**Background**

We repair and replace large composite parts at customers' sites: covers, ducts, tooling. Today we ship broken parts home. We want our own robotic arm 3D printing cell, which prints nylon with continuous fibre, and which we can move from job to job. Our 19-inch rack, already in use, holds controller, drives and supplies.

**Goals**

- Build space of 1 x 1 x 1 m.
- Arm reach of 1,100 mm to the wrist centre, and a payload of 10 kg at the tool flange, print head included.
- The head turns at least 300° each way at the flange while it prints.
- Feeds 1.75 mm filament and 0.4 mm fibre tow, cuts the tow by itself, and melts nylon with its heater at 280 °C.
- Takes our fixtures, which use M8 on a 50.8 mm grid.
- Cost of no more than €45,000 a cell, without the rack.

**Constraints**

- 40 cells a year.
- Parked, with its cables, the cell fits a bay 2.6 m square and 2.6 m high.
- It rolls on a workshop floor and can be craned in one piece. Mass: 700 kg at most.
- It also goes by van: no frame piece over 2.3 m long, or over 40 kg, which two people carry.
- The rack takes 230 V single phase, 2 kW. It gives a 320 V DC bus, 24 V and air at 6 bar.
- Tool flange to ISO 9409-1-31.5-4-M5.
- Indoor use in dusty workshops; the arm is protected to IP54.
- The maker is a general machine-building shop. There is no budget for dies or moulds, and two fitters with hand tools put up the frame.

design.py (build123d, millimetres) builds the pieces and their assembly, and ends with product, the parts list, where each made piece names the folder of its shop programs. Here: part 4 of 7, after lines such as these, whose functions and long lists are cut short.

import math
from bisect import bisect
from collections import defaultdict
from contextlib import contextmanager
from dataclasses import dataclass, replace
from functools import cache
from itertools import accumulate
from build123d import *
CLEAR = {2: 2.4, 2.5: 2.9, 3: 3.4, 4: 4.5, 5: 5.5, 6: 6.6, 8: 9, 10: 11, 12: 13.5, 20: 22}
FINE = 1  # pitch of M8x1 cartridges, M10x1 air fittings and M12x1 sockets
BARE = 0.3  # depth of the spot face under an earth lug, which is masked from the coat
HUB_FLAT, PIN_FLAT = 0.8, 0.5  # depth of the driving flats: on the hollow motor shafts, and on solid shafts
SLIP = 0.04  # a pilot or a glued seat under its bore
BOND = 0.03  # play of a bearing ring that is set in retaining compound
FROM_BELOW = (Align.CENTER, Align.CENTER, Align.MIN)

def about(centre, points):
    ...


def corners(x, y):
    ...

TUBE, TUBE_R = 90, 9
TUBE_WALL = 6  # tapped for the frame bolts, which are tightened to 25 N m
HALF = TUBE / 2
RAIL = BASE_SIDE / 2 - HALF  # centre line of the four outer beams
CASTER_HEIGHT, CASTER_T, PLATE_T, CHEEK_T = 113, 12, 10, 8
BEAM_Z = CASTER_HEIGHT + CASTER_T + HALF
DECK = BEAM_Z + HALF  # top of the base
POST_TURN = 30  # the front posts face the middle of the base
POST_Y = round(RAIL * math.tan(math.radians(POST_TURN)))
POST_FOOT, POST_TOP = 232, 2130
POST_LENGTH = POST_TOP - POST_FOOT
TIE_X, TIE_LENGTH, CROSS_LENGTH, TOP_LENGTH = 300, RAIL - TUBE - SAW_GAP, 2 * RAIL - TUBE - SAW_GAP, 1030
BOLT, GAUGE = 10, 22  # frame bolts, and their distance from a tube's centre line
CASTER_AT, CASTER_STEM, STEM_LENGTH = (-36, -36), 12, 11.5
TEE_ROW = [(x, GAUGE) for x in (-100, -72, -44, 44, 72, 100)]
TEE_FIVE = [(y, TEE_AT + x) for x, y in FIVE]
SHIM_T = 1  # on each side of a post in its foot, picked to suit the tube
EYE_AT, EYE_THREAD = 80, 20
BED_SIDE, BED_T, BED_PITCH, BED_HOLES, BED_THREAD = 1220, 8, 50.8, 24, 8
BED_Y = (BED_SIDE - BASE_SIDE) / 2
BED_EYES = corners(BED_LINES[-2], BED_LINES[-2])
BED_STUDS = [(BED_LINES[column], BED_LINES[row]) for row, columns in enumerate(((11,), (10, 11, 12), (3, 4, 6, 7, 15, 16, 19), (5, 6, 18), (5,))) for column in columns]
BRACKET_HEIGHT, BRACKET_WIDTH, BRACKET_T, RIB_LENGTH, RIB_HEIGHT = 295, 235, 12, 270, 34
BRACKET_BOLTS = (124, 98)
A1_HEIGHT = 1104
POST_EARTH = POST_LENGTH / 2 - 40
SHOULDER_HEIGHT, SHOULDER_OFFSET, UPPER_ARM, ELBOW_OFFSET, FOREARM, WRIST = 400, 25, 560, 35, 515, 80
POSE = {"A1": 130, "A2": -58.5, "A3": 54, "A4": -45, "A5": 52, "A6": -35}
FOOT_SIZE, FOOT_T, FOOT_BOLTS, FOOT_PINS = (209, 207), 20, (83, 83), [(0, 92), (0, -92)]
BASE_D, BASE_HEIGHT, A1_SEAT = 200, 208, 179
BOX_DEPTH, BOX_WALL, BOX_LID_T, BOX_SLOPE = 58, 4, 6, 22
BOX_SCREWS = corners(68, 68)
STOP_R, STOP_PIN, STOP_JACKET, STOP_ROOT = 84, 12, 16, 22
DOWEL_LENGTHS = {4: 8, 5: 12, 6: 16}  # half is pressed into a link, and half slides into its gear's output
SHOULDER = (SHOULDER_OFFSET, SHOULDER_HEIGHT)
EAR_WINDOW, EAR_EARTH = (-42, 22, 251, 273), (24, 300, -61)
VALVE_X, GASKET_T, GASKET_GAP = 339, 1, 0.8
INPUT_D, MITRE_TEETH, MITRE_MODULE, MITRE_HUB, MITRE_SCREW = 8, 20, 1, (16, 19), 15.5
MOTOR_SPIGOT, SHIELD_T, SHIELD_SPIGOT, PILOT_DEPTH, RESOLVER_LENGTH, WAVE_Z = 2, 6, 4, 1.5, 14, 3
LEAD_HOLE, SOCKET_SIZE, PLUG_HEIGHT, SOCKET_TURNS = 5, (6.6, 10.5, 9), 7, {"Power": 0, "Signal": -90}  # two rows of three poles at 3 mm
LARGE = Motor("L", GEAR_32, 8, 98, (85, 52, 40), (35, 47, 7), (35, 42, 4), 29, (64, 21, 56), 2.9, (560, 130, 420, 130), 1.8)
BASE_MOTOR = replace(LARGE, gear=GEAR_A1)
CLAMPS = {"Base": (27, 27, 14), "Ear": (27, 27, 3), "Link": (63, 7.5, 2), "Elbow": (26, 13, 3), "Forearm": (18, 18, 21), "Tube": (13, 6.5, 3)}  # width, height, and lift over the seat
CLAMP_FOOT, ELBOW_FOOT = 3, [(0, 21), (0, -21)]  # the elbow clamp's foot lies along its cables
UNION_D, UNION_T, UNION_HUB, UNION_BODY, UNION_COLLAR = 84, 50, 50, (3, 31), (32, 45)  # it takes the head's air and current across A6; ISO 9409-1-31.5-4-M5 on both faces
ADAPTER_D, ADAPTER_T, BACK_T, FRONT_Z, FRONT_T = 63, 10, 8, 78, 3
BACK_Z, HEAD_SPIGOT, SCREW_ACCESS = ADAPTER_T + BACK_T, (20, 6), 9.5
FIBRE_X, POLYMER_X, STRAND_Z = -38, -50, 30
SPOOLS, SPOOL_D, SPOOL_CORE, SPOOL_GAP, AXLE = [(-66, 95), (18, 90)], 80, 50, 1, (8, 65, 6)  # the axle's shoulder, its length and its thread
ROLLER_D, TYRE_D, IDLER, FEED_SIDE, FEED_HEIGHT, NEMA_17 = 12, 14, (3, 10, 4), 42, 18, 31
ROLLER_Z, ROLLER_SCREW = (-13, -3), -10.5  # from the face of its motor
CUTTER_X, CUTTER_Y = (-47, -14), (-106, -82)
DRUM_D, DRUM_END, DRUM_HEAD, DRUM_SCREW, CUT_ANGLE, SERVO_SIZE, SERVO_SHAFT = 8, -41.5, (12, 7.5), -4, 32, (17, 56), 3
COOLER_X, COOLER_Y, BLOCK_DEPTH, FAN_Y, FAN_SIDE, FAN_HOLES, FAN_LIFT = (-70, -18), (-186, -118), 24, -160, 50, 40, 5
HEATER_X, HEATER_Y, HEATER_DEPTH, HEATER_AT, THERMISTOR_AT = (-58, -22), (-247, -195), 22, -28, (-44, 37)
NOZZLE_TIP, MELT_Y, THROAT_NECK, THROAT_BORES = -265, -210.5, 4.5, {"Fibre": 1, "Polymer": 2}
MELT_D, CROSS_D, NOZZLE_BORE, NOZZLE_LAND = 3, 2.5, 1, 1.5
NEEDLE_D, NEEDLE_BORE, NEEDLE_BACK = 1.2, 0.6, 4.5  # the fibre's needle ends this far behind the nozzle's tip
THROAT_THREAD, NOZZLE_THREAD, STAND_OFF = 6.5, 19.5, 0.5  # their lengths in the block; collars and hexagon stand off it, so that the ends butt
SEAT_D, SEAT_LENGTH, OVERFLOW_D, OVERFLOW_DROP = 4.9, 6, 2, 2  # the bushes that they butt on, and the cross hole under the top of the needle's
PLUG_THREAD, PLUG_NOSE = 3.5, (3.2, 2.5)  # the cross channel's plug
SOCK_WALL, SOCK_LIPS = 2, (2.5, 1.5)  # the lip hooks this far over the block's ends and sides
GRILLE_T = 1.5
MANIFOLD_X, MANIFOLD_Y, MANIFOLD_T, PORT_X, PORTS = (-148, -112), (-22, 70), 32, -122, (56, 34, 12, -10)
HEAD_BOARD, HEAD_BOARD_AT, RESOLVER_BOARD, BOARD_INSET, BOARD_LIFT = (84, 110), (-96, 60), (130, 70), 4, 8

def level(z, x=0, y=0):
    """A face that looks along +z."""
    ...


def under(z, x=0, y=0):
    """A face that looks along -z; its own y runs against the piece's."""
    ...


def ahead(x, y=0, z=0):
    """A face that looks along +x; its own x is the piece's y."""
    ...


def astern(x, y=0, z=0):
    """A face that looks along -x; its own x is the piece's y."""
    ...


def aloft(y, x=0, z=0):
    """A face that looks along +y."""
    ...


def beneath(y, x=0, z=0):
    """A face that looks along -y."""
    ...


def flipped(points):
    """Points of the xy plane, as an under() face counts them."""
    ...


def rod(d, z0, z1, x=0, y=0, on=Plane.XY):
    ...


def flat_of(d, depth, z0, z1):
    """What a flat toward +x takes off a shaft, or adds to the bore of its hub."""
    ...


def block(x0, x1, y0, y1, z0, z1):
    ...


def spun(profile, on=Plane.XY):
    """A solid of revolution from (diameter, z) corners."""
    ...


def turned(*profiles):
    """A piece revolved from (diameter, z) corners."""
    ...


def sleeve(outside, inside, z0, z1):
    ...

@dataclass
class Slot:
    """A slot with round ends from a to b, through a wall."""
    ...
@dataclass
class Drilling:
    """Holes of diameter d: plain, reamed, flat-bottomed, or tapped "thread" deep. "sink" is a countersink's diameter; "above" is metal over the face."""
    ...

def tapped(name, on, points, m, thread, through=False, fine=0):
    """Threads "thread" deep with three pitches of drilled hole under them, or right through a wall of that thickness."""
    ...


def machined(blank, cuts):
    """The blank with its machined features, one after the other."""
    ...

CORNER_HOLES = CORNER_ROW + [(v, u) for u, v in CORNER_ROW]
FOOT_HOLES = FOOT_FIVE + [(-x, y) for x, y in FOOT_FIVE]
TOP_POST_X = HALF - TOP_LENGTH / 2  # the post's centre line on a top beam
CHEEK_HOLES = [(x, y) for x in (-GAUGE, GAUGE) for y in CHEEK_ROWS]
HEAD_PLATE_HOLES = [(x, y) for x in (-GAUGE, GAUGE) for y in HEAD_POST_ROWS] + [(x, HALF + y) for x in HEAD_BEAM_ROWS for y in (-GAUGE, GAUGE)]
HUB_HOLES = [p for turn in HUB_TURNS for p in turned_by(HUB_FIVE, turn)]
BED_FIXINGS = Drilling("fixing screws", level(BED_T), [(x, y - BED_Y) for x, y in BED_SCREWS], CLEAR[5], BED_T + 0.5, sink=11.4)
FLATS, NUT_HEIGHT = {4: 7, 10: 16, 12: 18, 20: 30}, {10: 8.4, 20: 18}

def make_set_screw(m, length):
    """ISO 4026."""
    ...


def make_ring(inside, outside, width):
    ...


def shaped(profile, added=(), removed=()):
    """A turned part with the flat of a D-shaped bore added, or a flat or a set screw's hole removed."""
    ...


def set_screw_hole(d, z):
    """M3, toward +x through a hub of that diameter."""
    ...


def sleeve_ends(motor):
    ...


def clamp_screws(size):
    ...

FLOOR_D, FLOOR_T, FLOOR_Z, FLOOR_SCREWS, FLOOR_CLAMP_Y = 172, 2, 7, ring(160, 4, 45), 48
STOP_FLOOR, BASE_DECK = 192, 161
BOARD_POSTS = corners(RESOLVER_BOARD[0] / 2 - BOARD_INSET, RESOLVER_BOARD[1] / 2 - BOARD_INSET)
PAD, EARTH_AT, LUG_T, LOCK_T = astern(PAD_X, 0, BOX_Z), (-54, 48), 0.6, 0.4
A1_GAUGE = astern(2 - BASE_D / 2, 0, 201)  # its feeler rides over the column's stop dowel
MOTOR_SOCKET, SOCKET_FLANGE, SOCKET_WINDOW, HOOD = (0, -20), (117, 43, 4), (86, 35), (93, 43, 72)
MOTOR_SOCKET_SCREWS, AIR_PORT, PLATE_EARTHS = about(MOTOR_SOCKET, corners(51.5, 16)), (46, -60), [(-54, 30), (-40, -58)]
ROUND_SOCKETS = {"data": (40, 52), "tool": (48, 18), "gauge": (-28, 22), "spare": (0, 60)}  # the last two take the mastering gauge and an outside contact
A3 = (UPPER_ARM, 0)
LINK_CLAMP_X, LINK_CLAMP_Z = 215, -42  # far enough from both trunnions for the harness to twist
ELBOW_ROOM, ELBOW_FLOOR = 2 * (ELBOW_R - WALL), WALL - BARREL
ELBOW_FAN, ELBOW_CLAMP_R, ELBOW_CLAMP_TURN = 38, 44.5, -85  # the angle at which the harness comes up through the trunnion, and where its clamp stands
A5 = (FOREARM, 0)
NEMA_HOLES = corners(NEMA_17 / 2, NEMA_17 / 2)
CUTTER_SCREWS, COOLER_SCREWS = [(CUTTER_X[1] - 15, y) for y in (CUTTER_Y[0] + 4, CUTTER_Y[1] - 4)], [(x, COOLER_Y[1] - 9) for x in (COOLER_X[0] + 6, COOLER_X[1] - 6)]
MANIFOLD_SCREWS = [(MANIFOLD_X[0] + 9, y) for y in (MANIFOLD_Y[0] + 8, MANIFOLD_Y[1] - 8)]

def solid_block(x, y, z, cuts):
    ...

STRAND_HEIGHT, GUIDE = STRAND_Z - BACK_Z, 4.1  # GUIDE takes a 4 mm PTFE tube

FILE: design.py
def make_stepper():
    """NEMA 17; its face is z = 0 and its shaft points to -z."""
    with BuildPart() as motor:
        with BuildSketch():
            Rectangle(FEED_SIDE, FEED_SIDE)
            chamfer(vertices(), 4)
        extrude(amount=34)
        add(rod(22, -2, 0))
        add([rod(3, 0, 5, *p) for p in NEMA_HOLES] + [rod(5.04, -2, 3), rod(24, 3, 31)], mode=Mode.SUBTRACT)
    return motor.part


def make_stepper_shaft():
    return shaped([(0, -15), (5, -15), (5, 3.1), (23.6, 3.1), (23.6, 30.9), (0, 30.9)], removed=[flat_of(5, PIN_FLAT, -15, ROLLER_Z[1])])


def make_feed_roller(d):
    return shaped(sleeve(d, 5 + SLIP, *ROLLER_Z), removed=[set_screw_hole(d, ROLLER_SCREW)])


def make_spool():
    width = FRONT_Z - BACK_Z - 2 * SPOOL_GAP
    return turned([(8.4, 0), (SPOOL_D, 0), (SPOOL_D, 2), (SPOOL_CORE, 2), (SPOOL_CORE, width - 2), (SPOOL_D, width - 2), (SPOOL_D, width), (8.4, width)])


def make_drag_washer():
    """Keeps the spool from unwinding while the head swings."""
    return make_ring(8.4, 18, 1.5 * SPOOL_GAP)


BLOCK_Z, CUTTER_Z = (BACK_Z, BACK_Z + BLOCK_DEPTH), (ADAPTER_T, BACK_Z + BLOCK_DEPTH)
DRUM = ahead(CUTTER_X[1], sum(CUTTER_Y) / 2, STRAND_Z)
SERVO_SCREWS = [(8.5, 8.5), (-8.5, -8.5)]
GUIDE_SEATS = (4, 9)  # the upper one opens into the drum bore, so that the fibre is cut below only
CUTTER_BLOCK_CUTS = [
    tapped("mounting screws", under(CUTTER_Z[0]), flipped(CUTTER_SCREWS), 3, 9),
    Drilling("room for the drum's head", DRUM, [(0, 0)], DRUM_HEAD[0] + 1, DRUM_HEAD[1] + 0.5, flat=True),
    Drilling("drum bore", DRUM, [(0, 0)], DRUM_D, CUTTER_X[1] - DRUM_END + 1.5, ream=True),
    tapped("servo screws", DRUM, SERVO_SCREWS, 3, 7),
    *(Drilling("fibre guide", on(y, FIBRE_X, STRAND_Z), [(0, 0)], GUIDE, depth) for on, y, depth in zip((beneath, aloft), CUTTER_Y, GUIDE_SEATS)),
    Drilling("shearing hole", beneath(CUTTER_Y[0], FIBRE_X, STRAND_Z), [(0, 0)], 2, 10),
]


def make_cutter_block():
    return solid_block(CUTTER_X, CUTTER_Y, CUTTER_Z, CUTTER_BLOCK_CUTS)


DRUM_LENGTH = CUTTER_X[1] - DRUM_END
DRUM_PROFILE = [
    (DRUM_HEAD[0] - 0.6, -0.5), (DRUM_HEAD[0], -0.8), (DRUM_HEAD[0], -DRUM_HEAD[1]), (DRUM_D - BOND, -DRUM_HEAD[1]),
    (DRUM_D - BOND, 0.3 - DRUM_LENGTH), (DRUM_D - 0.6, -DRUM_LENGTH), (0, -DRUM_LENGTH), (0, -0.5),
]
DRUM_CUTS = [
    Drilling("servo shaft", level(-0.5), [(0, 0)], SERVO_SHAFT + 0.05, 10),
    Drilling("set screw", ahead(DRUM_HEAD[0] / 2, 0, DRUM_SCREW), [(0, 0)], 3, DRUM_HEAD[0] + 0.5, thread=6.5),
    Drilling("shearing hole", ahead(DRUM_D / 2, 0, FIBRE_X - CUTTER_X[1]), [(0, 0)], 2, DRUM_D + 0.5),
]


def make_cutter_drum():
    """The fibre runs through its cross hole, and is sheared when it turns: 75 N on a 0.4 mm tow, 0.3 N m.."""
    return machined(turned(DRUM_PROFILE), DRUM_CUTS)


def make_cutter_servo():
    with BuildPart() as servo:
        with BuildSketch():
            RectangleRounded(BLOCK_DEPTH, BLOCK_DEPTH, 3)
            with Locations(*SERVO_SCREWS):
                Circle(CLEAR[3] / 2, mode=Mode.SUBTRACT)
        extrude(amount=2)
        Cylinder(SERVO_SIZE[0] / 2, SERVO_SIZE[1], align=FROM_BELOW)
        add([rod(SERVO_SHAFT + SLIP, 0, 4), rod(9, 4, 20)], mode=Mode.SUBTRACT)
    return servo.part


def make_servo_output():
    return shaped([(0, -9), (SERVO_SHAFT, -9), (SERVO_SHAFT, 4.1), (8.6, 4.1), (8.6, 19.9), (0, 19.9)], removed=[flat_of(SERVO_SHAFT, PIN_FLAT, -9, -1)])


FAN_AT, THROAT_D, THROAT_GRIP, FIN_PITCH, FIN_GAP, FIN_DEPTH = (sum(COOLER_X) / 2, FAN_Y), 7, 14, 10, 7.5, 12
FAN_SCREWS, STRANDS = about(FAN_AT, corners(FAN_HOLES / 2, FAN_HOLES / 2)), [(FIBRE_X, 0), (POLYMER_X, 0)]
THROAT_SCREWS = [(x, COOLER_Y[0] + 7) for x, _ in STRANDS]
COOLER_PORTS = [on(x, FAN_Y, STRAND_Z) for on, x in zip((astern, ahead), COOLER_X)]
COOLER_CUTS = [
    *(Slot("fin gap", level(BLOCK_Z[1]), (x - side * 4, y), (x + side * (FIN_DEPTH - FIN_GAP / 2), y), FIN_GAP, BLOCK_DEPTH + 0.3, cutter=6) for x, side in zip(COOLER_X, (1, -1)) for y in (FAN_Y - FIN_PITCH, FAN_Y + FIN_PITCH)),
    Drilling("air outlets", level(BLOCK_Z[1]), [(x + side * 9, FAN_Y) for x, side in zip(COOLER_X, (1, -1))], 3, BLOCK_DEPTH + 0.5),
    *(tapped("air port", on, [(0, 0)], 5, 6.5) for on in COOLER_PORTS),
    tapped("fan screws", level(BLOCK_Z[1]), FAN_SCREWS, 3, 9.5),
    tapped("throat set screws", level(BLOCK_Z[1]), THROAT_SCREWS, 3, 8.5, through=True),
    tapped("mounting screws", under(BACK_Z), flipped(COOLER_SCREWS), 4, 10),
    Drilling("throat seats", beneath(COOLER_Y[0], 0, STRAND_Z), STRANDS, THROAT_D, THROAT_GRIP + 1.5, ream=True),
    Drilling("liners", beneath(COOLER_Y[0] + THROAT_GRIP, 0, STRAND_Z), STRANDS, GUIDE, 22),
    Drilling("liners", aloft(COOLER_Y[1], 0, STRAND_Z), STRANDS, GUIDE, 34),
    tapped("coupler", aloft(COOLER_Y[1], 0, STRAND_Z), STRANDS[1:], 6, 6.5),
]


def make_cooler():
    return solid_block(COOLER_X, COOLER_Y, BLOCK_Z, COOLER_CUTS)


def make_fan():
    with BuildPart() as fan:
        with BuildSketch():
            RectangleRounded(FAN_SIDE, FAN_SIDE, 4)
            Circle(22.5, mode=Mode.SUBTRACT)
            with GridLocations(FAN_HOLES, FAN_HOLES, 2, 2):
                Circle(CLEAR[3] / 2, mode=Mode.SUBTRACT)
        extrude(amount=10)
        with BuildSketch():
            Rectangle(FAN_SIDE - 2, 3)
            Rectangle(3, FAN_SIDE - 2)
            Circle(10)
        extrude(amount=2)
        Cylinder(1.5, 9, align=FROM_BELOW)
    return fan.part


def make_fan_wheel():
    with BuildPart() as wheel:
        add(turned([(3.04, 2.1), (22, 2.1), (22, 9.5), (0, 9.5), (0, 9.1), (3.04, 9.1)]))
        with Locations((0, 0, 6)), PolarLocations(15.5, 7):
            Box(11.5, 9, 0.8, rotation=(35, 0, 0))
    return wheel.part


def make_fan_grille():
    with BuildPart() as grille:
        with BuildSketch():
            for r in (22, 14, 6):
                Circle(r + GRILLE_T / 2)
                Circle(r - GRILLE_T / 2, mode=Mode.SUBTRACT)
            for turn in (45, -45):
                Rectangle(FAN_HOLES * math.sqrt(2), GRILLE_T, rotation=turn)
            with GridLocations(FAN_HOLES, FAN_HOLES, 2, 2):
                Circle(3.5)
                Circle(CLEAR[3] / 2, mode=Mode.SUBTRACT)
        extrude(amount=GRILLE_T)
    return grille.part


def make_throat(bore):
    """z = 0 lies on the heater block. Its end seals on a bush. The two titanium necks bear 100 N at the nozzle, and pass 4 W each."""
    gap, shank, collar = COOLER_Y[0] - HEATER_Y[1], THROAT_D - SLIP, STAND_OFF + 2
    funnel = [(bore, gap + THROAT_GRIP - 2)] * (bore < 2)
    stud = [(bore, -THROAT_THREAD), (6, -THROAT_THREAD), (6, STAND_OFF), (9, STAND_OFF), (9, collar)]
    return turned([*stud, (THROAT_NECK, collar), (THROAT_NECK, gap), (shank, gap), (shank, gap + THROAT_GRIP), (2, gap + THROAT_GRIP), *funnel])


# The bushes have z = 0 on the floor of their hole
SEAT_OUTSIDE = [(SEAT_D - 0.2, 0), (SEAT_D, 0.1), (SEAT_D, SEAT_LENGTH - 0.1), (SEAT_D - 0.2, SEAT_LENGTH)]
SEAT_BUSH_PROFILE = [(MELT_D, 0), *SEAT_OUTSIDE, (MELT_D, SEAT_LENGTH)]
BUSH_FLOOR, OVERFLOW_Z, BRAZE_GAP = HEATER_Y[1] - THROAT_THREAD - SEAT_LENGTH, SEAT_LENGTH - OVERFLOW_DROP, 0.05
BUSH_NOSE = MELT_Y + CROSS_D / 2 - BUSH_FLOOR
NEEDLE_BUSH_PROFILE = [(NEEDLE_D + BRAZE_GAP, BUSH_NOSE), (MELT_D - 0.1, BUSH_NOSE), (MELT_D - 0.1, 0), *SEAT_OUTSIDE, (NEEDLE_D + BRAZE_GAP, SEAT_LENGTH)]
NEEDLE_BUSH_CUTS = [Drilling("overflow", aloft(SEAT_D / 2, 0, OVERFLOW_Z), [(0, 0)], OVERFLOW_D, SEAT_D + 0.5)]


def make_seat_bush():
    """Fills the end of a tapped hole, so that the melt meets neither thread nor pocket.."""
    return turned(SEAT_BUSH_PROFILE)


def make_needle_bush():
    """Carries the needle, and fills the fibre's way down to the cross channel. Melt that creeps up the needle while no tow runs, 0.4 % of the flow, leaves hot by
    its cross hole and the block's vent, and never reaches the cold neck."""
    return machined(turned(NEEDLE_BUSH_PROFILE), NEEDLE_BUSH_CUTS)


def make_fibre_needle():
    """Leads each new end of the tow from the overflow through the melt to the nozzle's cone."""
    top, tip = OVERFLOW_Z - OVERFLOW_D / 2, NOZZLE_TIP + NEEDLE_BACK - BUSH_FLOOR
    return turned([(NEEDLE_BORE, tip), (NEEDLE_D, tip), (NEEDLE_D, top), (NEEDLE_D - 0.1, top), (NEEDLE_BORE, top - 1)])


HEATER_Z = (STRAND_Z - HEATER_DEPTH / 2, STRAND_Z + HEATER_DEPTH / 2)
HEATER_TOP, HEATER_FOOT, HEATER_SIDE = aloft(HEATER_Y[1], 0, STRAND_Z), beneath(HEATER_Y[0], 0, STRAND_Z), astern(HEATER_X[0], MELT_Y, STRAND_Z)
VENT = under(HEATER_Z[0], FIBRE_X, BUSH_FLOOR + OVERFLOW_Z)
HEATER_BLOCK_CUTS = [
    Drilling("throats", HEATER_TOP, STRANDS, 6, THROAT_THREAD + SEAT_LENGTH, thread=THROAT_THREAD + 2, flat=True),
    Drilling("melt channels", HEATER_TOP, STRANDS, MELT_D, HEATER_Y[1] - MELT_Y + 0.5),
    Drilling("heater", HEATER_TOP, [(HEATER_AT, 0)], 6, 31.5, ream=True),
    tapped("thermistor", HEATER_TOP, [(THERMISTOR_AT[0], STRAND_Z - THERMISTOR_AT[1])], 3, 6),
    Drilling("nozzle", HEATER_FOOT, STRANDS[:1], 6, NOZZLE_THREAD + SEAT_LENGTH, thread=NOZZLE_THREAD + 2, flat=True),
    Drilling("melt channel", HEATER_FOOT.offset(-NOZZLE_THREAD), STRANDS[:1], MELT_D, MELT_Y - HEATER_Y[0] - NOZZLE_THREAD),
    Drilling("cross channel plug", HEATER_SIDE, [(0, 0)], 4, PLUG_THREAD + PLUG_NOSE[1], thread=PLUG_THREAD + 1.2, flat=True),
    Drilling("cross channel", HEATER_SIDE, [(0, 0)], CROSS_D, FIBRE_X - HEATER_X[0]),
    Drilling("vent", VENT, [(0, 0)], OVERFLOW_D, HEATER_DEPTH / 2 - 1),
    tapped("heater set screw", level(HEATER_Z[1]), [(HEATER_AT, MELT_Y)], 3, 8.5, through=True),
]


def make_heater_block():
    return solid_block(HEATER_X, HEATER_Y, HEATER_Z, HEATER_BLOCK_CUTS)


def make_melt_plug():
    """Its plain nose seals on the floor of its hole.."""
    d, length = PLUG_NOSE
    with BuildPart() as plug:
        add(make_set_screw(4, PLUG_THREAD))
        add(rod(d, -PLUG_THREAD - length, 0.5 - PLUG_THREAD))
    return plug.part


def make_sock():
    """Its lip hooks over the top of the block, by more than twice what it grows when hot; a window at the back clears the vent."""
    (x0, x1), (y0, y1), (z0, z1), wall, (end, side) = HEATER_X, HEATER_Y, HEATER_Z, SOCK_WALL, SOCK_LIPS
    with BuildPart() as sock:
        add(block(x0 - wall, x1 + wall, y0 - 5, y1 + wall, z0 - wall, z1 + wall))
        fillet(sock.edges().filter_by(Axis.Y) + sock.faces().sort_by(Axis.Y)[0].edges(), 3)
        add([block(x0, x1, y0, y1, z0, z1), block(x0 + end, x1 - end, y1, y1 + wall, z0 + side, z1 - side)], mode=Mode.SUBTRACT)
        add([rod(12, 0, 6, *STRANDS[0], on=HEATER_FOOT), rod(3 * OVERFLOW_D, 0, wall, on=VENT)], mode=Mode.SUBTRACT)
    return sock.part


def make_nozzle():
    """M6; its end seals on a bush, and its bore narrows to the tip by a cone. z = 0 lies on the heater block."""
    length = HEATER_Y[0] - NOZZLE_TIP
    with BuildPart() as nozzle:
        with BuildSketch(level(STAND_OFF)):
            RegularPolygon(4.5, 6, major_radius=False)
        extrude(amount=9 - STAND_OFF)
        add(spun([(0, -NOZZLE_THREAD), (6, -NOZZLE_THREAD), (6, 9), (9, 9), (2, length), (0, length)]))
        add(spun([(0, -NOZZLE_THREAD), (MELT_D, -NOZZLE_THREAD), (MELT_D, length - NEEDLE_BACK + 0.5), (NOZZLE_BORE, length - NOZZLE_LAND), (NOZZLE_BORE, length), (0, length)]), mode=Mode.SUBTRACT)
    return nozzle.part


def make_heater():
    return turned([(0, -30), (5.98, -30), (5.98, 1), (0, 1)])


def make_thermistor():
    return turned([(0, -4.5), (3, -4.5), (3, 0), (4.5, 0), (4.5, 4), (0, 4)])


MANIFOLD_Z, GALLERY_Z, INLET_Z = (FRONT_Z - MANIFOLD_T, FRONT_Z), FRONT_Z - 12.5, FRONT_Z - 24
AIR_VALVE_Y, AIR_VALVE_Z, AIR_WAY = 28, FRONT_Z - MANIFOLD_T / 2, 4
AIR_VALVE = astern(MANIFOLD_X[0], AIR_VALVE_Y, AIR_VALVE_Z)
AIR_VALVE_SCREWS, AIR_VALVE_PORTS = [(-20, 0), (20, 0)], [(8, AIR_VALVE_Z - INLET_Z - 2), (-8, AIR_VALVE_Z - GALLERY_Z)]
INLET, GALLERY = aloft(MANIFOLD_Y[1], PORT_X, INLET_Z), beneath(MANIFOLD_Y[0], PORT_X, GALLERY_Z)
MANIFOLD_CUTS = [
    Drilling("gallery", GALLERY, [(0, 0)], 10, PORTS[0] - MANIFOLD_Y[0] + 5, thread=7.5, fine=FINE),
    Drilling("hoses", level(FRONT_Z), [(PORT_X, y) for y in PORTS], 8, 14.5, thread=12.3),
    tapped("mounting screws", level(FRONT_Z), MANIFOLD_SCREWS, 4, 9),
    Drilling("inlet", INLET, [(0, 0)], 10, MANIFOLD_Y[1] - AIR_VALVE_Y - 5, thread=8, fine=FINE),
    Drilling("ways to and from the valve", AIR_VALVE, AIR_VALVE_PORTS, AIR_WAY, PORT_X - MANIFOLD_X[0]),
    tapped("valve screws", AIR_VALVE, AIR_VALVE_SCREWS, 3, 8),
]


def make_manifold():
    return solid_block(MANIFOLD_X, MANIFOLD_Y, MANIFOLD_Z, MANIFOLD_CUTS)


def make_air_valve():
    """Drawn open, and without the port gasket that it is sold with."""
    inlet, outlet = (Vector(*p, 12) for p in AIR_VALVE_PORTS)
    with BuildPart() as valve:
        Box(72, 20, 24, align=FROM_BELOW)
        fillet(valve.edges().filter_by(Axis.X), 3)
        add([rod(CLEAR[3], 0, 24, *p) for p in AIR_VALVE_SCREWS] + [rod(AIR_WAY, 0, 15, *p) for p in AIR_VALVE_PORTS], mode=Mode.SUBTRACT)
        add(rod(AIR_WAY - 1, 0, (outlet - inlet).length, on=Plane(inlet, z_dir=outlet - inlet)), mode=Mode.SUBTRACT)
    return valve.part


def make_air_fitting(bore=5):
    return turned([(bore, -6), (10, -6), (10, 0), (14, 0), (14, 20), (11, 20), (11, 24), (6.2, 24), (6.2, 4), (bore, 4)])


def make_cooler_fitting():
    return turned([(2.5, -5), (5, -5), (5, 0), (11, 0), (11, 17), (9, 17), (9, 20), (6.2, 20), (6.2, 4), (2.5, 4)])


def make_tube_clip():
    with BuildPart() as clip:
        with BuildSketch(Plane.XZ):
            with Locations((-8, 5), (8, 5)):
                RectangleRounded(10, 10, 2)
            Rectangle(16, 3, align=(Align.CENTER, Align.MIN))
            with Locations((-8, 5), (8, 5)):
                Circle(3.2, mode=Mode.SUBTRACT)
        extrude(amount=4, both=True)
        Cylinder(CLEAR[3] / 2, 8, mode=Mode.SUBTRACT)
    return clip.part


HOSE_BEAD, HOSE_BASE, HOSE_BORE, HOSE_STUD = 14, 3, 4.5, 11
HOSES = {  # from its port, the way that each jointed hose is bent
    "Spare hose": [(-122, 53, 114), (-124, 34, 140), (-125, -8, 147), (-120, -38, 145)],
    "Outer hose": [(-114, 31, 106), (-88, 16, 120), (-30, -25, 120), (25, -80, 106), (53, -128, 90), (46, -190, 66), (20, -232, 50)],
    "Inner hose": [(-114, 8, 98), (-92, -12, 101), (-40, -62, 99), (10, -105, 82), (29, -148, 70), (23, -200, 46), (4, -232, 26)],
    "Left hose": [(-123, -16, 101), (-118, -45, 113), (-122, -90, 100), (-146, -140, 80), (-138, -200, 55), (-94, -238, 36)],
}


@cache
def hose_sections(name):
    """Planes along a hose, three to a bead, each with its radius."""
    start = (PORT_X, PORTS[list(HOSES).index(name)], FRONT_Z + FRONT_T + HOSE_BASE)
    points = [Vector(p) for p in (start, *HOSES[name])]
    lengths = [0, *accumulate((b - a).length for a, b in zip(points, points[1:]))]
    path = Edge.make_spline(points, [(0, 0, 1), (points[-1] - points[-2]).normalized()], parameters=lengths, scale=False)
    beads, across, out = round(path.length / HOSE_BEAD), Vector(1, 0, 0), []
    for t, r in [((k + part) / beads, r) for k in range(beads) for part, r in ((0, 5), (0.45, 7.5), (0.8, 7))] + [(1, 5)]:
        along = path % t
        across = (across - along * across.dot(along)).normalized()
        out.append((Plane(path @ t, x_dir=across, z_dir=along), r))
    return out


def make_hose(name):
    with BuildPart() as hose:
        add(Solid.make_loft([Wire.make_circle(r, plane) for plane, r in hose_sections(name)], ruled=True))
        add(Solid.make_loft([Wire.make_circle(HOSE_BORE / 2, plane) for plane, _ in hose_sections(name)[::3]], ruled=True), mode=Mode.SUBTRACT)
    return hose.part


def make_hose_base():
    with BuildPart() as base:
        with BuildSketch():
            RegularPolygon(7, 6, major_radius=False)
        extrude(amount=HOSE_BASE)
        add(rod(8, -HOSE_STUD, 0))
        add(rod(HOSE_BORE, -HOSE_STUD, HOSE_BASE), mode=Mode.SUBTRACT)
    return base.part


def make_hose_tip():
    return turned([(HOSE_BORE, 0), (10, 0), (15, 5), (14, 11), (8, 14), (4, 32), (2.5, 32), (2.5, 20)])


# ---------------------------------------------------------------- where each copy goes, in the order of assembly

PLACES, BODIES, JOINS, STEPS = defaultdict(list), defaultdict(list), [], [[]]
UP, DOWN = (0, 0, 1), (0, 0, -1)


def point(frame, *p):
    return [round(v, 3) for v in (frame * Pos(*p)).position]


def way(frame, direction):
    return [round(v, 6) for v in (frame * Pos(*direction)).position - frame.position]


def place(body, piece, at):
    """Notes one more copy of the piece, and gives its name."""
    PLACES[piece].append(at)
    BODIES[body].append(name := f"{piece}-{len(PLACES[piece])}")
    return name


def step(names, frame, come, travel):
    STEPS[-1].append({"put": list(names), "from": way(frame, come), "travel": travel})


def put(body, piece, at, come=UP, travel=60, **joins):
    """Places a copy that comes in along its own direction "come"; press=, glue= and the like name what it is joined to."""
    name = place(body, piece, at)
    step([name], at, come, travel)
    JOINS.extend([name, other, kind] for kind, other in joins.items())
    return name


def put_unit(parts, at, come=UP, travel=60):
    """The parts of one bought unit, as (body, piece), in one step."""
    names = [place(body, piece, at) for body, piece in parts]
    step(names, at, come, travel)
    return names


def fasten(body, piece, face, points, travel=None):
    """Screws, nuts or spacers on a face, in one step."""
    names = [place(body, piece, face * Pos(*p)) for p in points]
    step(names, face, UP, travel or float(piece.rpartition("x")[2]) + 2)
    return names


def pin(body, piece, face, points, depth, into):
    """Dowels, pressed "depth" into a face."""
    names = fasten(body, piece, face * Pos(0, 0, -depth), points)
    JOINS.extend([name, into, "press"] for name in names)


def pin_pair(body, face, points, into):
    """A dowel, and a diamond pin that is relieved toward it, so that the distance of their holes may scatter."""
    first, second = map(Vector, points)
    pin(body, "Dowel 6x20", face, [first], 10, into)
    pin(body, "Diamond pin 6x20", face * Pos(second) * Rot(0, 0, math.degrees(math.atan2(first.X - second.X, second.Y - first.Y))), [(0, 0)], 10, into)


def on(frame, plane):
    return frame * Location(plane)


@contextmanager
def aside(name, frame, come=UP, travel=150):
    """What is put within is built on the bench, and goes in as one."""
    STEPS.append([])
    yield
    steps = STEPS.pop()
    STEPS[-1].append({"group": name, "steps": steps})
    step([f"@{name}"], frame, come, travel)


FRAME_BOLT = f"Bolt M{BOLT}x20"
POSTS = [Pos(RAIL, -POST_Y) * Rot(0, 0, 180 - POST_TURN), Pos(-RAIL, -POST_Y) * Rot(0, 0, POST_TURN), Pos(0, RAIL) * Rot(0, 0, -90)]  # x points at the hub
MOUNT = POSTS[0] * Pos(HALF + BRACKET_T, 0, A1_HEIGHT) * Rot(0, 90, 0)
COLUMN = MOUNT * Rot(0, 0, POSE["A1"]) * Rot(90, 0, 0)
LINK = COLUMN * Pos(*SHOULDER) * Rot(0, 0, -POSE["A2"])
ELBOW = LINK * Pos(*A3) * Rot(0, 0, -POSE["A3"])

FORE = ELBOW * Pos(0, ELBOW_OFFSET) * Rot(POSE["A4"], 0, 0)
HAND = FORE * Pos(*A5) * Rot(0, 0, -POSE["A5"])
UNION = on(HAND, ahead(WRIST))
FLANGE = UNION * Rot(0, 0, POSE["A6"] - 90)
HEAD = FLANGE * Pos(0, 0, UNION_T)
BED = Pos(0, BED_Y, DECK)


def bolt_plate(piece, at, holes, thickness=PLATE_T, below=False):
    """A joint plate and its bolts; below: its top face lies on the tube."""
    name = put("frame", piece, at, DOWN if below else UP, 20)
    fasten("frame", FRAME_BOLT, on(at, under(0) if below else level(thickness)), flipped(holes) if below else holes)
    return name


def build_base_frame():
    for k, turn in enumerate((180, 90, 0, 270)):
        put("frame", "Side beam" if k % 2 else "End beam", Rot(0, 0, turn) * Pos(0, RAIL, BEAM_Z), (0, 1, 0), 100)
    put("frame", "Cross beam", Pos(0, 0, BEAM_Z), travel=100)
    for x in (-TIE_X, TIE_X):
        put("frame", "Tie", Pos(x, RAIL / 2, BEAM_Z) * Rot(0, 0, 90), travel=100)
        put("frame", "Bed tie", Pos(x, -RAIL / 2, BEAM_Z) * Rot(0, 0, 90), travel=100)
        bolt_plate("Tee plate", Pos(x, RAIL, DECK) * Rot(0, 0, 180), TEE_ROW + TEE_FIVE)
        for y, turn in ((0, 0), (0, 180), (-RAIL, 0)):
            bolt_plate("Tee plate", Pos(x, y, DECK - TUBE - PLATE_T) * Rot(0, 0, turn), TEE_ROW + TEE_FIVE, below=True)
    for turn in (90, 270):
        bolt_plate("Tee plate", Rot(0, 0, turn) * Pos(0, -RAIL, DECK), TEE_ROW + TEE_FIVE)
    for turn, swivel in ((0, 10), (90, 200), (180, 0), (270, 15)):
        corner = Rot(0, 0, turn) * Pos(RAIL, RAIL)
        bolt_plate("Corner plate", corner * Pos(0, 0, DECK), CORNER_HOLES)
        bolt_plate("Caster plate", corner * Pos(0, 0, CASTER_HEIGHT), CORNER_HOLES, CASTER_T, below=True)
        put_unit([("frame", f"Caster {part}") for part in ("body", "wheel", "foot")], corner * Pos(*CASTER_AT) * Rot(0, 0, swivel - turn), DOWN, 20)
    bed = put("frame", "Build plate", BED)
    fasten("frame", "Sunk screw M5x16", BED * Pos(0, 0, BED_T - 0.1), BED_FIXINGS.points)
    for (x, y), turn in zip(BED_EYES, (80, 70, 0, 70)):
        put("frame", "Plate eye", BED * Pos(x, y, BED_T) * Rot(0, 0, turn), travel=20)
    fasten("frame", "Set screw M8x20", BED * Pos(0, 0, 21), BED_STUDS)
    put("frame", "Print sheet", BED * Pos(0, 0, BED_T), glue=bed)


POST_LUG = on(POSTS[0], astern(BARE - HALF, 0, POST_FOOT + POST_LENGTH / 2 + POST_EARTH)) * Rot(0, 0, 180)


def build_posts():
    sides = lambda post, z, out=HALF, t=CHEEK_T: [on(post, beneath(side * out + t * (side > 0), 0, z)) for side in (1, -1)]
    for k, post in enumerate(POSTS):
        foot, cheeks = Pos(post.position.X, post.position.Y, DECK) * Rot(0, 0, 90 * (k < 2)), sides(post, DECK + PLATE_T, HALF + SHIM_T)
        with aside(f"foot {k + 1}", foot):
            sole = put("frame", "Foot plate", foot)
            for at in cheeks:
                put("frame", "Foot cheek", at, (0, 1, 0), weld=sole)  # fillet welds
        fasten("frame", FRAME_BOLT, foot * Pos(0, 0, PLATE_T), FOOT_HOLES)
        put("frame", "Post", post * Pos(0, 0, POST_FOOT + POST_LENGTH / 2) * Rot(0, -90, 0), (1, 0, 0), 130)
        for at in sides(post, DECK + PLATE_T, t=SHIM_T):
            put("frame", "Foot shim", at, (0, 1, 0), 130)
        for at, below in zip(cheeks, (True, False)):
            fasten("frame", FRAME_BOLT, on(at, under(0) if below else level(CHEEK_T)), flipped(CHEEK_HOLES) if below else CHEEK_HOLES)
        with aside(f"top beam {k + 1}", post):
            beam = put("frame", "Top beam", middle := post * Pos(-TOP_POST_X, 0, POST_TOP + HALF))
            eye = post * Pos(EYE_AT, 0, POST_TOP + TUBE)
            put("frame", "Lifting eye", eye, travel=35)
            nut = place("frame", "Nut M20", eye * Pos(0, 0, -TUBE_WALL - NUT_HEIGHT[20]))
            STEPS[-1].append({"put": [nut], "path": [way(post, (0, 0, -28)), way(post, (-EYE_AT - TUBE, 0, 0))]})
            if k == 0:
                put("frame", "Cable entry", on(middle, ahead(-TOP_LENGTH / 2)), DOWN, 20, press=beam)
        for at, below in zip(sides(post, POST_TOP), (True, False)):
            bolt_plate("Head plate", at, HEAD_PLATE_HOLES, CHEEK_T, below)
    earth("frame", "M5", 8, POST_LUG)
    bolt_plate("Hub plate", Pos(0, 0, POST_TOP + TUBE), HUB_HOLES)
    bolt_plate("Hub plate", Pos(0, 0, POST_TOP - PLATE_T), HUB_HOLES, below=True)


def bearing(size, at, inner, outer, come=UP, travel=30):
    return put_unit([(inner, f"Bearing {size} inner"), (outer, f"Bearing {size} outer")], at, come, travel)


def idle_bearing(size, at, trunnion, seat, come=UP):
    """Pressed into its seat with compound. It slides onto the trunnion, which centres it; a dismantlable compound in its bore keeps it from creeping. Each is (body, copy)."""
    inner, outer = bearing(size, at, trunnion[0], seat[0], come)
    JOINS.extend([[inner, trunnion[1], "glue"], [outer, seat[1], "press"]])


MOTORS, LEAD_TURNS = {}, {"A1": 180, "A2": -135, "A3": 180, "A4": 60, "A5": 180, "A6": 180}  # each motor is turned by whole holes, so that its plugs meet the harness


def earth(body, size, length, at):
    """The serrated washer bites into bare metal under the lug; these screws get no thread locker."""
    put(body, f"Lock washer {size}", at, travel=10)
    put(body, f"Earth lug {size}", at * Pos(0, 0, LOCK_T), travel=10)
    fasten(body, f"Screw {size}x{length}", at * Pos(0, 0, LUG_T + LOCK_T), [(0, 0)])


def put_clamp(body, kind, at, screw="Screw M3x8", travel=60):
    put(body, f"{kind} clamp", at, travel=travel)
    fasten(body, screw, at * Pos(0, 0, CLAMP_FOOT), clamp_screws(CLAMPS[kind]))


def put_buffers(body, frame, seats):
    for piece, seat in seats:
        put(body, piece, on(frame, seat), travel=12)


def earth_point(m, axis):
    """Under the last screw of the end shield; the lug points at the power socket."""
    return on(MOTORS[axis], under(m.rim)) * Pos(*m.shield_ring[3]) * Rot(0, 0, 145)


def socket_at(m, axis, kind):
    return on(MOTORS[axis] * Rot(0, 0, SOCKET_TURNS[kind]), under(m.rim, m.lead_r))


def build_motor(m, body, axis, at):
    """Builds a servo, and gives the name of its shaft. Its housing is bare, so that its earth wire also earths the link that it is bolted to."""
    rotor, size = f"{axis} rotor", m.name
    ball = next(name for name, sizes in BEARINGS.items() if sizes == m.bearing)
    MOTORS[axis] = at = at * Rot(0, 0, LEAD_TURNS[axis])
    housing = put(body, f"Motor housing {axis if m is BASE_MOTOR else size}", at)
    front = bearing(ball, at * Pos(0, 0, m.front - m.bearing[2]), rotor, body, DOWN, 70)
    put(body, f"Stator {size}", at, DOWN, glue=housing)
    with aside(rotor, at, DOWN):
        shaft = put(rotor, f"Rotor shaft {size}", at)
        put(rotor, f"Rotor {size}", at, travel=100, glue=shaft)
        rear = bearing(ball, at * Pos(0, 0, m.end + SHIELD_SPIGOT - m.bearing[2]), rotor, body, DOWN, 60)
        if m is LARGE:
            put(rotor, "Shaft plug", at * Pos(0, 0, m.stub), travel=10, press=shaft)
    put(body, f"Wave washer {size}", at * Pos(0, 0, m.washer), DOWN)
    shield = put(body, f"End shield {size}", at, DOWN)
    JOINS.extend([[front[0], shaft, "press"], [rear[0], shaft, "press"], [front[1], housing, "glue"]])  # the front bearing locates the shaft, with compound on both rings; the rear one's outer ring floats
    put(body, f"Shaft seal {size}", at * Pos(0, 0, MOTOR_SPIGOT - m.seal[2]), travel=30, press=housing)
    fasten(body, "Screw M3x14", on(at, under(m.rim)), m.shield_ring[:3])
    earth(body, "M3", 14, earth_point(m, axis))
    for fixed, turning in (("Brake", "Brake disc"), ("Resolver", "Resolver rotor")):
        JOINS.append([put_unit([(body, f"{fixed} {size}"), (rotor, f"{turning} {size}")], at, DOWN)[1], shaft, "glue"])  # the flat drives it; retaining compound takes up the play
    fasten(body, f"Screw M3x{m.brake[1] + 9}", on(at, under(m.back - m.brake[1] - 3)), flipped(m.brake_ring))
    put(body, "Lead bush", socket_at(m, axis, "Power"), travel=50, glue=shield)
    for kind in SOCKET_TURNS:
        put(body, f"{kind} plug", socket_at(m, axis, kind), travel=40, press=put(body, f"{kind} socket", socket_at(m, axis, kind), travel=40, glue=shield))
    return shaft


GEAR_COPIES = {}


def put_gear(gear, axis, body, at, driven, driven_at, wave, wave_at):
    """The parts of the unit, in one step."""
    parts = [(body, "Circular spline", at), (body, "Output bearing outer", at), (driven, "Output bearing inner", driven_at), (driven, "Flexspline", driven_at), (wave, "Wave generator", wave_at)]
    parts += [(driven, "Hub seal", on(driven_at, under(gear.seal_floor)))] if gear.seal else []
    GEAR_COPIES[axis] = names = [place(b, f"{piece} {gear.name}", where) for b, piece, where in parts]
    step(names, at, UP, 60)
    return names


def put_gear_dowel(body, gear, seat, link):
    """It clocks a link on its gear. It is pressed into the link on the bench, so that no press force passes the gear's bearing."""
    length = DOWEL_LENGTHS[gear.dowel[0]]
    pin(body, f"Dowel {gear.dowel[0]}x{length}", seat, flipped(gear.dowel_at), length / 2, link)


def build_drive(m, axis, body, at, driven, driven_at, screw):
    """Motor and gear are joined with sealant and go in as one, tail first; one ring of screws holds both."""
    with aside(f"{axis} drive", at, travel=170):
        shaft = build_motor(m, body, axis, at)
        names = put_gear(m.gear, axis, body, at, driven, driven_at, f"{axis} rotor", MOTORS[axis])
        JOINS.append([names[4], shaft, "glue"])  # on its flat; the compound also seals the hub
        if m.gear.oil:  # motor and gear now close the chamber: it is filled by one port, and the other, turned level with the axis, shows when it is half full
            fasten(driven, "Oil plug", driven_at * Pos(0, 0, m.gear.face - 0.5), m.gear.oil_ports, 10)
        if m.gear.bore:
            start, end = sleeve_ends(m)
            tube_copy = put(driven, f"Cable sleeve {m.name}", driven_at * Pos(0, 0, start), travel=170, glue=names[2])
            for face in (under(start), level(end)):
                put(driven, f"Sleeve bush {m.name}", on(driven_at, face), travel=15, press=tube_copy)
    fasten(body, screw, at * Pos(0, 0, m.gear.nose_end if m.gear.bolted_through_nose else m.gear.flange[1]), m.gear.ring())


def put_hub(body, piece, at, shaft, z=0, come=UP, travel=30):
    """A pulley, gear or roller, and its set screw on the flat of a shaft of that diameter."""
    name = put(body, piece, at, come, travel)
    fasten(body, "Set screw M3x4", on(at, ahead(shaft / 2 - (HUB_FLAT + SLIP / 2 if shaft > INPUT_D else PIN_FLAT) + 4, 0, z)), [(0, 0)], 20)
    return name


def put_board(body, piece, face, posts, centre):
    fasten(body, "Board spacer", face, posts, 10)
    put(body, piece, face * Pos(*centre, BOARD_LIFT))
    fasten(body, "Screw M3x6", face * Pos(0, 0, BOARD_LIFT + 1.6), posts)


def build_bracket_half(piece, at):
    """z = 0 lies on the post."""
    sheet = put("frame", piece, at)
    for y in (HALF + 0.5 + CHEEK_T, -HALF - 0.5):
        put("frame", "Bracket rib", at * Pos(0, y) * Rot(-90, 0, 0) * Pos(0, 0, -CHEEK_T), (0, 1, 0), weld=sheet)  # fillet welds
    return sheet


BOX = on(MOUNT, PAD)
BASE_LUG, EAR_LUG = BOX * Pos(*EARTH_AT, -BARE) * Rot(0, 0, 90), on(COLUMN, under(EAR_EARTH[2], *EAR_EARTH[:2])) * Rot(0, 0, 180)
PLATE_LUGS = BOX * Pos(*PLATE_EARTHS[0], BOX_DEPTH + BOX_LID_T - BARE) * Rot(0, 0, 180), on(BOX, under(BOX_DEPTH + BARE, *PLATE_EARTHS[1])) * Rot(0, 0, 90)
BASE_CLAMP = MOUNT * Pos(0, FLOOR_CLAMP_Y, FLOOR_Z) * Rot(0, 0, -90)
LINK_CLAMP = LINK * Pos(LINK_CLAMP_X, 0, LINK_CLAMP_Z) * Rot(0, 0, -90)
ELBOW_CLAMP = ELBOW * Rot(0, 0, ELBOW_CLAMP_TURN) * Pos(ELBOW_CLAMP_R, 0, ELBOW_FLOOR)


def build_base():
    inner, outer, pad = MOUNT * Pos(0, 0, -BRACKET_T), MOUNT * Pos(0, 0, -BRACKET_T - TUBE) * Rot(180, 0, 0), BOX
    drive_z = A1_SEAT + LARGE.flange_t
    with aside("arm base", MOUNT):
        with aside("inner bracket", MOUNT):
            sheet = build_bracket_half("Bracket plate", inner)
        pin("frame", "Dowel 8x20", MOUNT, FOOT_PINS[:1], 10, sheet)
        pin("frame", "Diamond pin 8x20", MOUNT, FOOT_PINS[1:], 10, sheet)
        with aside("base", MOUNT):
            base = put("frame", "Base", MOUNT)
            build_drive(BASE_MOTOR, "A1", "frame", MOUNT * Pos(0, 0, drive_z), "column", on(COLUMN, aloft(drive_z)), "Screw M6x60")
            put("frame", "Stop pin", MOUNT * Pos(STOP_R, 0, STOP_FLOOR - STOP_ROOT), press=base)  # the column's dowel meets it at 170.4 degrees; both are renewed after a crash at speed
            put("frame", "Gauge cartridge", on(MOUNT, A1_GAUGE), travel=35)
            with aside("base floor", MOUNT, DOWN):
                put("frame", "Base floor", MOUNT * Pos(0, 0, FLOOR_Z - FLOOR_T))
                put_clamp("frame", "Base", BASE_CLAMP, "Screw M3x6")
            fasten("frame", "Screw M4x8", on(MOUNT, under(FLOOR_Z - FLOOR_T)), FLOOR_SCREWS)
        fasten("frame", "Screw M10x30", on(inner, under(0)), corners(*FOOT_BOLTS))
        earth("frame", "M5", 8, BASE_LUG)
        put_board("frame", "Resolver board", pad, BOARD_POSTS, (0, 0))
        put("frame", "Box gasket", pad * Pos(0, 0, GASKET_T - GASKET_GAP))  # each gasket is drawn a fifth into the part that squeezes it
        put("frame", "Connector box", pad)
        put("frame", "Lid gasket", pad)
        lid = pad * Pos(0, 0, BOX_DEPTH + BOX_LID_T)
        with aside("connector plate", pad):
            put("frame", "Connector plate", lid * Pos(0, 0, -BOX_LID_T))
            earth("frame", "M5", 8, PLATE_LUGS[1])
        fasten("frame", "Screw M5x75", lid, BOX_SCREWS)
        socket = put("frame", "Motor socket", lid * Pos(*MOTOR_SOCKET))
        fasten("frame", "Screw M4x10", lid * Pos(0, 0, SOCKET_FLANGE[2]), MOTOR_SOCKET_SCREWS)
        sockets = {name: put("frame", "Tool socket" if name == "tool" else "Round socket", lid * Pos(*at), travel=12) for name, at in ROUND_SOCKETS.items()}
        put("frame", "Air fitting", lid * Pos(*AIR_PORT))
        earth("frame", "M5", 8, PLATE_LUGS[0])
    with aside("outer bracket", outer):
        build_bracket_half("Outer bracket plate", outer)
    bolts = corners(*BRACKET_BOLTS)
    fasten("frame", "Washer M10", outer * Pos(0, 0, BRACKET_T), bolts, 10)
    fasten("frame", "Bolt M10x140", outer * Pos(0, 0, BRACKET_T + 2), bolts)
    fasten("frame", "Washer M10", MOUNT, bolts, 20)
    fasten("frame", "Lock nut M10", MOUNT * Pos(0, 0, 2), bolts, 20)  # 22 N m, 12 kN each, no more: the plates bridge the post
    put("frame", "Motor plug", lid * Pos(*MOTOR_SOCKET), travel=60, press=socket)
    for name, plug in (("data", "Round plug"), ("tool", "Tool plug")):
        put("frame", plug, lid * Pos(*ROUND_SOCKETS[name]), travel=20, press=sockets[name])
